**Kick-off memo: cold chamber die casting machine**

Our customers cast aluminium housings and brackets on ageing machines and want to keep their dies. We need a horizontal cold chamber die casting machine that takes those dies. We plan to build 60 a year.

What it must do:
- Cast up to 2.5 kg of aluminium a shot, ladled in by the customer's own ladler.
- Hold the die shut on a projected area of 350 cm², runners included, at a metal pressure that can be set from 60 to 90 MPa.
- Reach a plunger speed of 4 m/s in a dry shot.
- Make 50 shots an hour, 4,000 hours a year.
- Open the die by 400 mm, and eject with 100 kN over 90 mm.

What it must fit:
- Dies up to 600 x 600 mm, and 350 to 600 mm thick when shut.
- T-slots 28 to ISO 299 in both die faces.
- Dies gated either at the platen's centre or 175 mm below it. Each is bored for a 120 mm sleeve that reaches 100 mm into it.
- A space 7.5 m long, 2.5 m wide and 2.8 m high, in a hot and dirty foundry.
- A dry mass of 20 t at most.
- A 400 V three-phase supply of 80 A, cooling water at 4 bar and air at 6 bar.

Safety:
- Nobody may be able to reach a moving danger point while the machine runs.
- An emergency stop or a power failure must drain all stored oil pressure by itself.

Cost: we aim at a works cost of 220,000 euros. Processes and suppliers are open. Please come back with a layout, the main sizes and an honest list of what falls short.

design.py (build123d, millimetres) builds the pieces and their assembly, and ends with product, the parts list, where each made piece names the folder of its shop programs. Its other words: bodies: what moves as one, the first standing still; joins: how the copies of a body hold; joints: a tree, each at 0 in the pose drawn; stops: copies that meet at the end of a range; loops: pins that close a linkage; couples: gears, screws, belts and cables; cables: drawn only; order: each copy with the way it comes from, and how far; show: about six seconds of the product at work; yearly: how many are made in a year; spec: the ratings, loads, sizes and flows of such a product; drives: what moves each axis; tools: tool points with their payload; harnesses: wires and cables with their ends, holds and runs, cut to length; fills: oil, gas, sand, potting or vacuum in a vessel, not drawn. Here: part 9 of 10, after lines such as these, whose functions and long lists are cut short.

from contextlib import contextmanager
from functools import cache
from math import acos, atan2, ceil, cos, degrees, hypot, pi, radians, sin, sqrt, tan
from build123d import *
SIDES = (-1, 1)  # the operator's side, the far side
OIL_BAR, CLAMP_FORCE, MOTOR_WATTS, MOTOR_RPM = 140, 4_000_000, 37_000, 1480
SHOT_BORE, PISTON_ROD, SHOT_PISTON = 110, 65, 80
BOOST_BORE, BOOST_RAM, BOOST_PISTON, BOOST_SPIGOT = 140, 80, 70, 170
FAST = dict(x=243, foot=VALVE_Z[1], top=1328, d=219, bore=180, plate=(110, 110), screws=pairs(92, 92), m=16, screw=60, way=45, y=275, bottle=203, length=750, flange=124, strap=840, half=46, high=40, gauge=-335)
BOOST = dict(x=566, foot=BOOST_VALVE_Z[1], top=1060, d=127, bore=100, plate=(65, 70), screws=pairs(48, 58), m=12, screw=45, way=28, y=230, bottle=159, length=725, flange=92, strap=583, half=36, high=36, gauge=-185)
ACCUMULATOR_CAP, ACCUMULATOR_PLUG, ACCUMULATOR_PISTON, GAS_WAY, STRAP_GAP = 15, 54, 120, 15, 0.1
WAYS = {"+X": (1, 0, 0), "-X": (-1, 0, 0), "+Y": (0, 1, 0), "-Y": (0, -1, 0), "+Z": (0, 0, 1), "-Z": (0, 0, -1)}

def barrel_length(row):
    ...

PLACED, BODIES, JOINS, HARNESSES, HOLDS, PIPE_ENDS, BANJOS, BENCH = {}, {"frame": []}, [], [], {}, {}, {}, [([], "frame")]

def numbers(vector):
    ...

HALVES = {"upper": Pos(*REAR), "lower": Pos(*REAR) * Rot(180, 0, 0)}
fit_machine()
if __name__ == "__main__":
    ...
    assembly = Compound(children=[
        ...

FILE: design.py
        *PLACED["Shot web"],  # Shot web
        *PLACED["Shot deck"],  # Shot deck
        *PLACED["Joint flange"],  # Joint flange
        *PLACED["Shot base end"],  # Shot base end
        *PLACED["Shot fascia"],  # Shot fascia
        *PLACED["Shot rib"],  # Shot rib
        *PLACED["Post bracket"],  # Post bracket
        *PLACED["Weld clamp 10"],  # Weld clamp 10
        *PLACED["Bolt M16x50"],  # Bolt M16x50
        *PLACED["Lift bush"],  # Lift bush
        *PLACED["Grease distributor"],  # Grease distributor
        *PLACED["Cap screw M6x40"],  # Cap screw M6x40
        *PLACED["Cable clamp 4"],  # Cable clamp 4
        *PLACED["Oil banjo"],  # Oil banjo
        *PLACED["Jack case"],  # Jack case
        *PLACED["Jack ram"],  # Jack ram
        *PLACED["Water manifold"],  # Water manifold
        *PLACED["Shot sleeve"],  # Shot sleeve
        *PLACED["Seat blank"],  # Seat blank
        *PLACED["Upper slide"],  # Upper slide
        *PLACED["Lower slide"],  # Lower slide
        *PLACED["Slide guide"],  # Slide guide
        *PLACED["Cap screw M24x80"],  # Cap screw M24x80
        *PLACED["Grease nipple"],  # Grease nipple
        *PLACED["Shot support"],  # Shot support
        *PLACED["Lift post"],  # Lift post
        *PLACED["Shot barrel"],  # Shot barrel
        *PLACED["Piston seal 140"],  # Piston seal 140
        *PLACED["Cap screw M20x80"],  # Cap screw M20x80
        *PLACED["Shot piston"],  # Shot piston
        *PLACED["Piston seal 110"],  # Piston seal 110
        *PLACED["Guide ring 110"],  # Guide ring 110
        *PLACED["O ring 45x2"],  # O ring 45x2
        *PLACED["Shot piston rod"],  # Shot piston rod
        *PLACED["Set screw M8x12"],  # Set screw M8x12
        *PLACED["Head nut"],  # Head nut
        *PLACED["Shot head"],  # Shot head
        *PLACED["Shot gland"],  # Shot gland
        *PLACED["Rod seal 65"],  # Rod seal 65
        *PLACED["Rod wiper 65"],  # Rod wiper 65
        *PLACED["Piston seal 90"],  # Piston seal 90
        *PLACED["Shot coupling"],  # Shot coupling
        *PLACED["Outlet block"],  # Outlet block
        *PLACED["Screw plug 13"],  # Screw plug 13
        *PLACED["Logic valve"],  # Logic valve
        *PLACED["Charging check"],  # Charging check
        *PLACED["O ring 38x3"],  # O ring 38x3
        *PLACED["Cap screw M12x80"],  # Cap screw M12x80
        *PLACED["Switch rod guide"],  # Switch rod guide
        *PLACED["Switch arm"],  # Switch arm
        *PLACED["Switch rod"],  # Switch rod
        *PLACED["Shot switch rail"],  # Shot switch rail
        *PLACED["Proximity switch"],  # Proximity switch
        *PLACED["Switch nut"],  # Switch nut
        *PLACED["Stroke encoder"],  # Stroke encoder
        *PLACED["Rod lock nut"],  # Rod lock nut
        *PLACED["Cap screw M10x70"],  # Cap screw M10x70
        *PLACED["Shot rod"],  # Shot rod
        *PLACED["Rod nut"],  # Rod nut
        *PLACED["Nut M20"],  # Nut M20
        *PLACED["Bolt M20x80"],  # Bolt M20x80
        *PLACED["Water tube"],  # Water tube
        *PLACED["O ring 15x2"],  # O ring 15x2
        *PLACED["Plunger rod"],  # Plunger rod
        *PLACED["Plunger tip"],  # Plunger tip
        *PLACED["Coupling half"],  # Coupling half
        *PLACED["Cap screw M10x55"],  # Cap screw M10x55
        *PLACED["Shot block"],  # Shot block
        *PLACED["Rod seal 80"],  # Rod seal 80
        *PLACED["Guide ring 80"],  # Guide ring 80
        *PLACED["O ring 160x3"],  # O ring 160x3
        *PLACED["Screw plug 48"],  # Screw plug 48
        *PLACED["Screw plug 33"],  # Screw plug 33
        *PLACED["Intensifier barrel"],  # Intensifier barrel
        *PLACED["Cap screw M20x120"],  # Cap screw M20x120
        *PLACED["Piston seal 170"],  # Piston seal 170
        *PLACED["Intensifier piston"],  # Intensifier piston
        *PLACED["Guide ring 140"],  # Guide ring 140
        *PLACED["Intensifier head"],  # Intensifier head
        *PLACED["Cap screw M16x60"],  # Cap screw M16x60
        *PLACED["Check valve"],  # Check valve
        *PLACED["Return valve"],  # Return valve
        *PLACED["O ring 62x3"],  # O ring 62x3
        *PLACED["O ring 9x2"],  # O ring 9x2
        *PLACED["O ring 22x3"],  # O ring 22x3
        *PLACED["Fast valve block"],  # Fast valve block
        *PLACED["Screw plug 21"],  # Screw plug 21
        *PLACED["Cap screw M16x170"],  # Cap screw M16x170
        *PLACED["Transfer tube"],  # Transfer tube
        *PLACED["Boost valve block"],  # Boost valve block
        *PLACED["Fast shot valve"],  # Fast shot valve
        *PLACED["Speed spindle"],  # Speed spindle
        *PLACED["Cap screw M20x50"],  # Cap screw M20x50
        *PLACED["Pilot valve"],  # Pilot valve
        *PLACED["Cap screw M5x50"],  # Cap screw M5x50
        *PLACED["Speed wheel"],  # Speed wheel
        *PLACED["Cap screw M6x16"],  # Cap screw M6x16
        *PLACED["Speed dial"],  # Speed dial
        *PLACED["Needle valve"],  # Needle valve
        *PLACED["Lift valve"],  # Lift valve
        *PLACED["Shot gauge"],  # Shot gauge
        *PLACED["Slow shot valve"],  # Slow shot valve
        *PLACED["Boost reducer"],  # Boost reducer
        *PLACED["Dump valve"],  # Dump valve
        *PLACED["Fast foot"],  # Fast foot
        *PLACED["Piston seal 180"],  # Piston seal 180
        *PLACED["Fast barrel"],  # Fast barrel
        *PLACED["Fast piston"],  # Fast piston
        *PLACED["Guide ring 180"],  # Guide ring 180
        *PLACED["Fast cap"],  # Fast cap
        *PLACED["Fast bridge"],  # Fast bridge
        *PLACED["Fast bottle"],  # Fast bottle
        *PLACED["Cap screw M12x45"],  # Cap screw M12x45
        *PLACED["Fast strap"],  # Fast strap
        *PLACED["Nut M8"],  # Nut M8
        *PLACED["Charging valve"],  # Charging valve
        *PLACED["Safety valve"],  # Safety valve
        *PLACED["Gauge cock"],  # Gauge cock
        *PLACED["Cock knob"],  # Cock knob
        *PLACED["Gas gauge"],  # Gas gauge
        *PLACED["Boost foot"],  # Boost foot
        *PLACED["Piston seal 100"],  # Piston seal 100
        *PLACED["Boost barrel"],  # Boost barrel
        *PLACED["Boost piston"],  # Boost piston
        *PLACED["Guide ring 100"],  # Guide ring 100
        *PLACED["Boost cap"],  # Boost cap
        *PLACED["Boost bridge"],  # Boost bridge
        *PLACED["Boost bottle"],  # Boost bottle
        *PLACED["Boost strap"],  # Boost strap
        *PLACED["Rear platen"],  # Rear platen
        *PLACED["Collar bush"],  # Collar bush
        *PLACED["Main bush"],  # Main bush
        *PLACED["Crosshead"],  # Crosshead
        *PLACED["Crosshead bush"],  # Crosshead bush
        *PLACED["Guide rod"],  # Guide rod
        *PLACED["Set screw M10x20"],  # Set screw M10x20

        *PLACED["Clamp rod"],  # Clamp rod
        *PLACED["Crosshead nut"],  # Crosshead nut
        *PLACED["Clamp gland"],  # Clamp gland
        *PLACED["Rod wiper 80"],  # Rod wiper 80
        *PLACED["Clamp piston"],  # Clamp piston
        *PLACED["O ring 59x2"],  # O ring 59x2
        *PLACED["Clamp barrel"],  # Clamp barrel
        *PLACED["Clamp cap"],  # Clamp cap
        *PLACED["Cap screw M16x80"],  # Cap screw M16x80
        *PLACED["Drive link"],  # Drive link
        *PLACED["Drive bush"],  # Drive bush
        *PLACED["Crosshead pin"],  # Crosshead pin
        *PLACED["Pin cap"],  # Pin cap
        *PLACED["Cap screw M10x25"],  # Cap screw M10x25
        *PLACED["Inner link"],  # Inner link
        *PLACED["Drive pin"],  # Drive pin
        *PLACED["Outer link"],  # Outer link
        *PLACED["Main pin"],  # Main pin
        *PLACED["Pin keeper"],  # Pin keeper
        *PLACED["Front link"],  # Front link
        *PLACED["Moving platen"],  # Moving platen
        *PLACED["Platen bush"],  # Platen bush
        *PLACED["Bar wiper"],  # Bar wiper
        *PLACED["Platen shoe"],  # Platen shoe
        *PLACED["Ejector pillar"],  # Ejector pillar
        *PLACED["Ejector plate"],  # Ejector plate
        *PLACED["Ejector bush"],  # Ejector bush
        *PLACED["Knockout rod"],  # Knockout rod
        *PLACED["Ejector rod"],  # Ejector rod
        *PLACED["Ejector nut"],  # Ejector nut
        *PLACED["Ejector bridge"],  # Ejector bridge
        *PLACED["Rod seal 50"],  # Rod seal 50
        *PLACED["Rod wiper 50"],  # Rod wiper 50
        *PLACED["Ejector piston"],  # Ejector piston
        *PLACED["O ring 39x2"],  # O ring 39x2
        *PLACED["Ejector barrel"],  # Ejector barrel
        *PLACED["Ejector cap"],  # Ejector cap
        *PLACED["Cap screw M16x280"],  # Cap screw M16x280
        *PLACED["Ejector switch rail"],  # Ejector switch rail
        *PLACED["Oiler cap"],  # Oiler cap
        *PLACED["Lubricator bracket"],  # Lubricator bracket
        *PLACED["Lubricator"],  # Lubricator
        *PLACED["Lubricator tank"],  # Lubricator tank
        *PLACED["Oil switch"],  # Oil switch
        *PLACED["Oil meter"],  # Oil meter
        *PLACED["Lubricator hood"],  # Lubricator hood
        *PLACED["Cap screw M5x8"],  # Cap screw M5x8
        *PLACED["Hold down strip"],  # Hold down strip
        *PLACED["Cap screw M16x100"],  # Cap screw M16x100
        *PLACED["Tie bar"],  # Tie bar
        *PLACED["Fixed nut"],  # Fixed nut
        *PLACED["Lock plate"],  # Lock plate
        *PLACED["Cap screw M16x40"],  # Cap screw M16x40
        *PLACED["Thrust washer"],  # Thrust washer
        *PLACED["Height nut"],  # Height nut
        *PLACED["Ring gear"],  # Ring gear
        *PLACED["Ring roller"],  # Ring roller
        *PLACED["Roller pin"],  # Roller pin
        *PLACED["Nut housing"],  # Nut housing
        *PLACED["Bar cover"],  # Bar cover
        *PLACED["Cover cap"],  # Cover cap
        *PLACED["Height bracket"],  # Height bracket
        *PLACED["Height pinion"],  # Height pinion
        *PLACED["Height motor"],  # Height motor
        *PLACED["Height motor shaft"],  # Height motor shaft
        *PLACED["Signal rail"],  # Signal rail
        *PLACED["Signal rod"],  # Signal rod
        *PLACED["Signal dog"],  # Signal dog
        *PLACED["Gear guard"],  # Gear guard
        *PLACED["Tooth sensor"],  # Tooth sensor
        *PLACED["Pump motor"],  # Pump motor
        *PLACED["Pump motor shaft"],  # Pump motor shaft
        *PLACED["Power gland"],  # Power gland
        *PLACED["Pump coupling"],  # Pump coupling
        *PLACED["Bell housing"],  # Bell housing
        *PLACED["Pump"],  # Pump
        *PLACED["Pump shaft"],  # Pump shaft
        *PLACED["Manifold"],  # Manifold
        *PLACED["Shot line valve"],  # Shot line valve
        *PLACED["Guard valve"],  # Guard valve
        *PLACED["Main valve"],  # Main valve
        *PLACED["Cap screw M6x90"],  # Cap screw M6x90
        *PLACED["Height reducer"],  # Height reducer
        *PLACED["Height valve"],  # Height valve
        *PLACED["Cap screw M5x90"],  # Cap screw M5x90
        *PLACED["Pump check"],  # Pump check
        *PLACED["Relief valve"],  # Relief valve
        *PLACED["Oil gauge"],  # Oil gauge
        *PLACED["Oil cooler"],  # Oil cooler
        *PLACED["Tip oiler"],  # Tip oiler
        *PLACED["Drip nozzle"],  # Drip nozzle
        *PLACED["Air unit"],  # Air unit
        *PLACED["Post foot"],  # Post foot
        *PLACED["Post tube"],  # Post tube
        *PLACED["Post gusset"],  # Post gusset
        *PLACED["Bolt M12x45"],  # Bolt M12x45
        *PLACED["Nut M12"],  # Nut M12
        *PLACED["Post column"],  # Post column
        *PLACED["Post table"],  # Post table
        *PLACED["Table gusset"],  # Table gusset
        *PLACED["Bolt M12x30"],  # Bolt M12x30
        *PLACED["Hose end 21"],  # Hose end 21
        *PLACED["Hose end 33"],  # Hose end 33
        *PLACED["Hose bend"],  # Hose bend
        *PLACED["Large hose elbow"],  # Large hose elbow
        *PLACED["Cable clamp 28"],  # Cable clamp 28
        *PLACED["Hose elbow"],  # Hose elbow
        *PLACED["Hose end 13"],  # Hose end 13
        *PLACED["Hose end 10"],  # Hose end 10
        *PLACED["Rail head"],  # Rail head
        *PLACED["Button column"],  # Button column
        *PLACED["Column back"],  # Column back
        *PLACED["Standoff"],  # Standoff
        *PLACED["Cable gland"],  # Cable gland
        *PLACED["Door switch"],  # Door switch
        *PLACED["Panel board"],  # Panel board
        *PLACED["Cap screw M4x8"],  # Cap screw M4x8
        *PLACED["Cabinet"],  # Cabinet
        *PLACED["Frame knuckle"],  # Frame knuckle
        *PLACED["Plate boss"],  # Plate boss
        *PLACED["Cabinet rim"],  # Cabinet rim
        *PLACED["Mounting plate"],  # Mounting plate
        *PLACED["Mounting rail 330"],  # Mounting rail 330
        *PLACED["Main breaker"],  # Main breaker
        *PLACED["Control breaker"],  # Control breaker
        *PLACED["Power supply"],  # Power supply
        *PLACED["Circuit protector"],  # Circuit protector
        *PLACED["Valve amplifier"],  # Valve amplifier
        *PLACED["Safety relay"],  # Safety relay
        *PLACED["Two hand relay"],  # Two hand relay
        *PLACED["Supply terminals"],  # Supply terminals
        *PLACED["Contactor"],  # Contactor
        *PLACED["End clamp"],  # End clamp
        *PLACED["Soft starter"],  # Soft starter
        *PLACED["Controller"],  # Controller
        *PLACED["Mounting rail 430"],  # Mounting rail 430
        *PLACED["Signal terminals"],  # Signal terminals
        *PLACED["Power terminals"],  # Power terminals
        *PLACED["Earth terminals"],  # Earth terminals
        *PLACED["Isolator"],  # Isolator
        *PLACED["Isolator shaft"],  # Isolator shaft
        *PLACED["Wiring duct 200"],  # Wiring duct 200
        *PLACED["Wiring duct 480"],  # Wiring duct 480
        *PLACED["Tie mount"],  # Tie mount
        *PLACED["Lead gland"],  # Lead gland
        *PLACED["Power gland nut"],  # Power gland nut
        *PLACED["Filter fan"],  # Filter fan
        *PLACED["Outlet filter"],  # Outlet filter
        *PLACED["Cable trough"],  # Cable trough
        *PLACED["Cable clamp 8"],  # Cable clamp 8
        *PLACED["Tall clamp 14"],  # Tall clamp 14
        *PLACED["Cable clamp 14"],  # Cable clamp 14
        *PLACED["Door rail"],  # Door rail
        *PLACED["Rail lug"],  # Rail lug
        *PLACED["Guard post"],  # Guard post
        *PLACED["Brace foot"],  # Brace foot
        *PLACED["Brace head"],  # Brace head
        *PLACED["Brace"],  # Brace
        *PLACED["Guard foot"],  # Guard foot
        *PLACED["Box carrier"],  # Box carrier
        *PLACED["Door buffer"],  # Door buffer
        *PLACED["Cap screw M8x12"],  # Cap screw M8x12
        *PLACED["Front door"],  # Front door
        *PLACED["Door stile"],  # Door stile
        *PLACED["Door ledge"],  # Door ledge
        *PLACED["Door runner"],  # Door runner
        *PLACED["Door hanger"],  # Door hanger
        *PLACED["Door roller"],  # Door roller
        *PLACED["Door handle"],  # Door handle
        *PLACED["Back door"],  # Back door
        *PLACED["Cross beam"],  # Cross beam
        *PLACED["Junction box"],  # Junction box
        *PLACED["Valve board"],  # Valve board
        *PLACED["Cable clamp 24"],  # Cable clamp 24
        *PLACED["Cable clamp 10"],  # Cable clamp 10
        *PLACED["Duct lid 200"],  # Duct lid 200
        *PLACED["Duct lid 480"],  # Duct lid 480
        *PLACED["Box lid"],  # Box lid
        *PLACED["Lid seal"],  # Lid seal
        *PLACED["Cabinet door"],  # Cabinet door
        *PLACED["Door knuckle"],  # Door knuckle
        *PLACED["Door seal"],  # Door seal
        *PLACED["Touch screen"],  # Touch screen
        *PLACED["Legend ring"],  # Legend ring
        *PLACED["Emergency stop"],  # Emergency stop
        *PLACED["Contact block"],  # Contact block
        *PLACED["Latch housing"],  # Latch housing
        *PLACED["Latch spindle"],  # Latch spindle
        *PLACED["Panel nut"],  # Panel nut
        *PLACED["Latch tongue"],  # Latch tongue
        *PLACED["Hinge pin"],  # Hinge pin
        *PLACED["Isolator handle"],  # Isolator handle
        *PLACED["Button panel"],  # Button panel
        *PLACED["Panel spacer"],  # Panel spacer
        *PLACED["Loom bar"],  # Loom bar
        *PLACED["Selector switch"],  # Selector switch
        *PLACED["White lamp"],  # White lamp
        *PLACED["Green button"],  # Green button
        *PLACED["Red button"],  # Red button
        *PLACED["Start mushroom"],  # Start mushroom
        *PLACED["Lamp block"],  # Lamp block
        *PLACED["Cap screw M5x20"],  # Cap screw M5x20
    ])


# ======================================================================== product
def joint(name, kind, parent, child, at, way, span=None, **more):
    return {"name": name, "type": kind, "on": parent, "moves": child, "at": list(at), "axis": list(WAYS[way]), **({"range": list(span)} if span else {}), **more}


def stop(name, at, *between):
    return {"joint": name, "at": at, "between": list(between)}


def drive(name, fixed, moving, rated, speed, peak=None, brake=False):
    return {"joint": name, "by": [fixed, moving], "rated": round(rated), "peak": round(peak or rated), "speed": speed, "brake": brake}


def flow(of, bar, origin, start, end, bore):
    return {"of": of, "bar": bar, "in": numbers(Vector(origin) + start), "out": numbers(Vector(origin) + end), "bore": bore}


def pin_at(half, pin, y=0):
    return numbers((HALVES[half] * Pos(pin[0], y, pin[1])).position)


def thrust(bore):
    return OIL_BAR / 10 * pi * bore ** 2 / 4


def gas_stroke(row):
    return barrel_length(row) - 2 * ACCUMULATOR_PLUG - ACCUMULATOR_PISTON


LINKS = [(half, s) for half in HALVES for s in SIDES]
ROWS = {"fast": FAST, "boost": BOOST}
SHOT_FORCE = thrust(SHOT_BORE) * (BOOST_BORE / BOOST_RAM) ** 2

product = {
    "name": "Cold chamber die casting machine, 4000 kN",
    "yearly": 60,
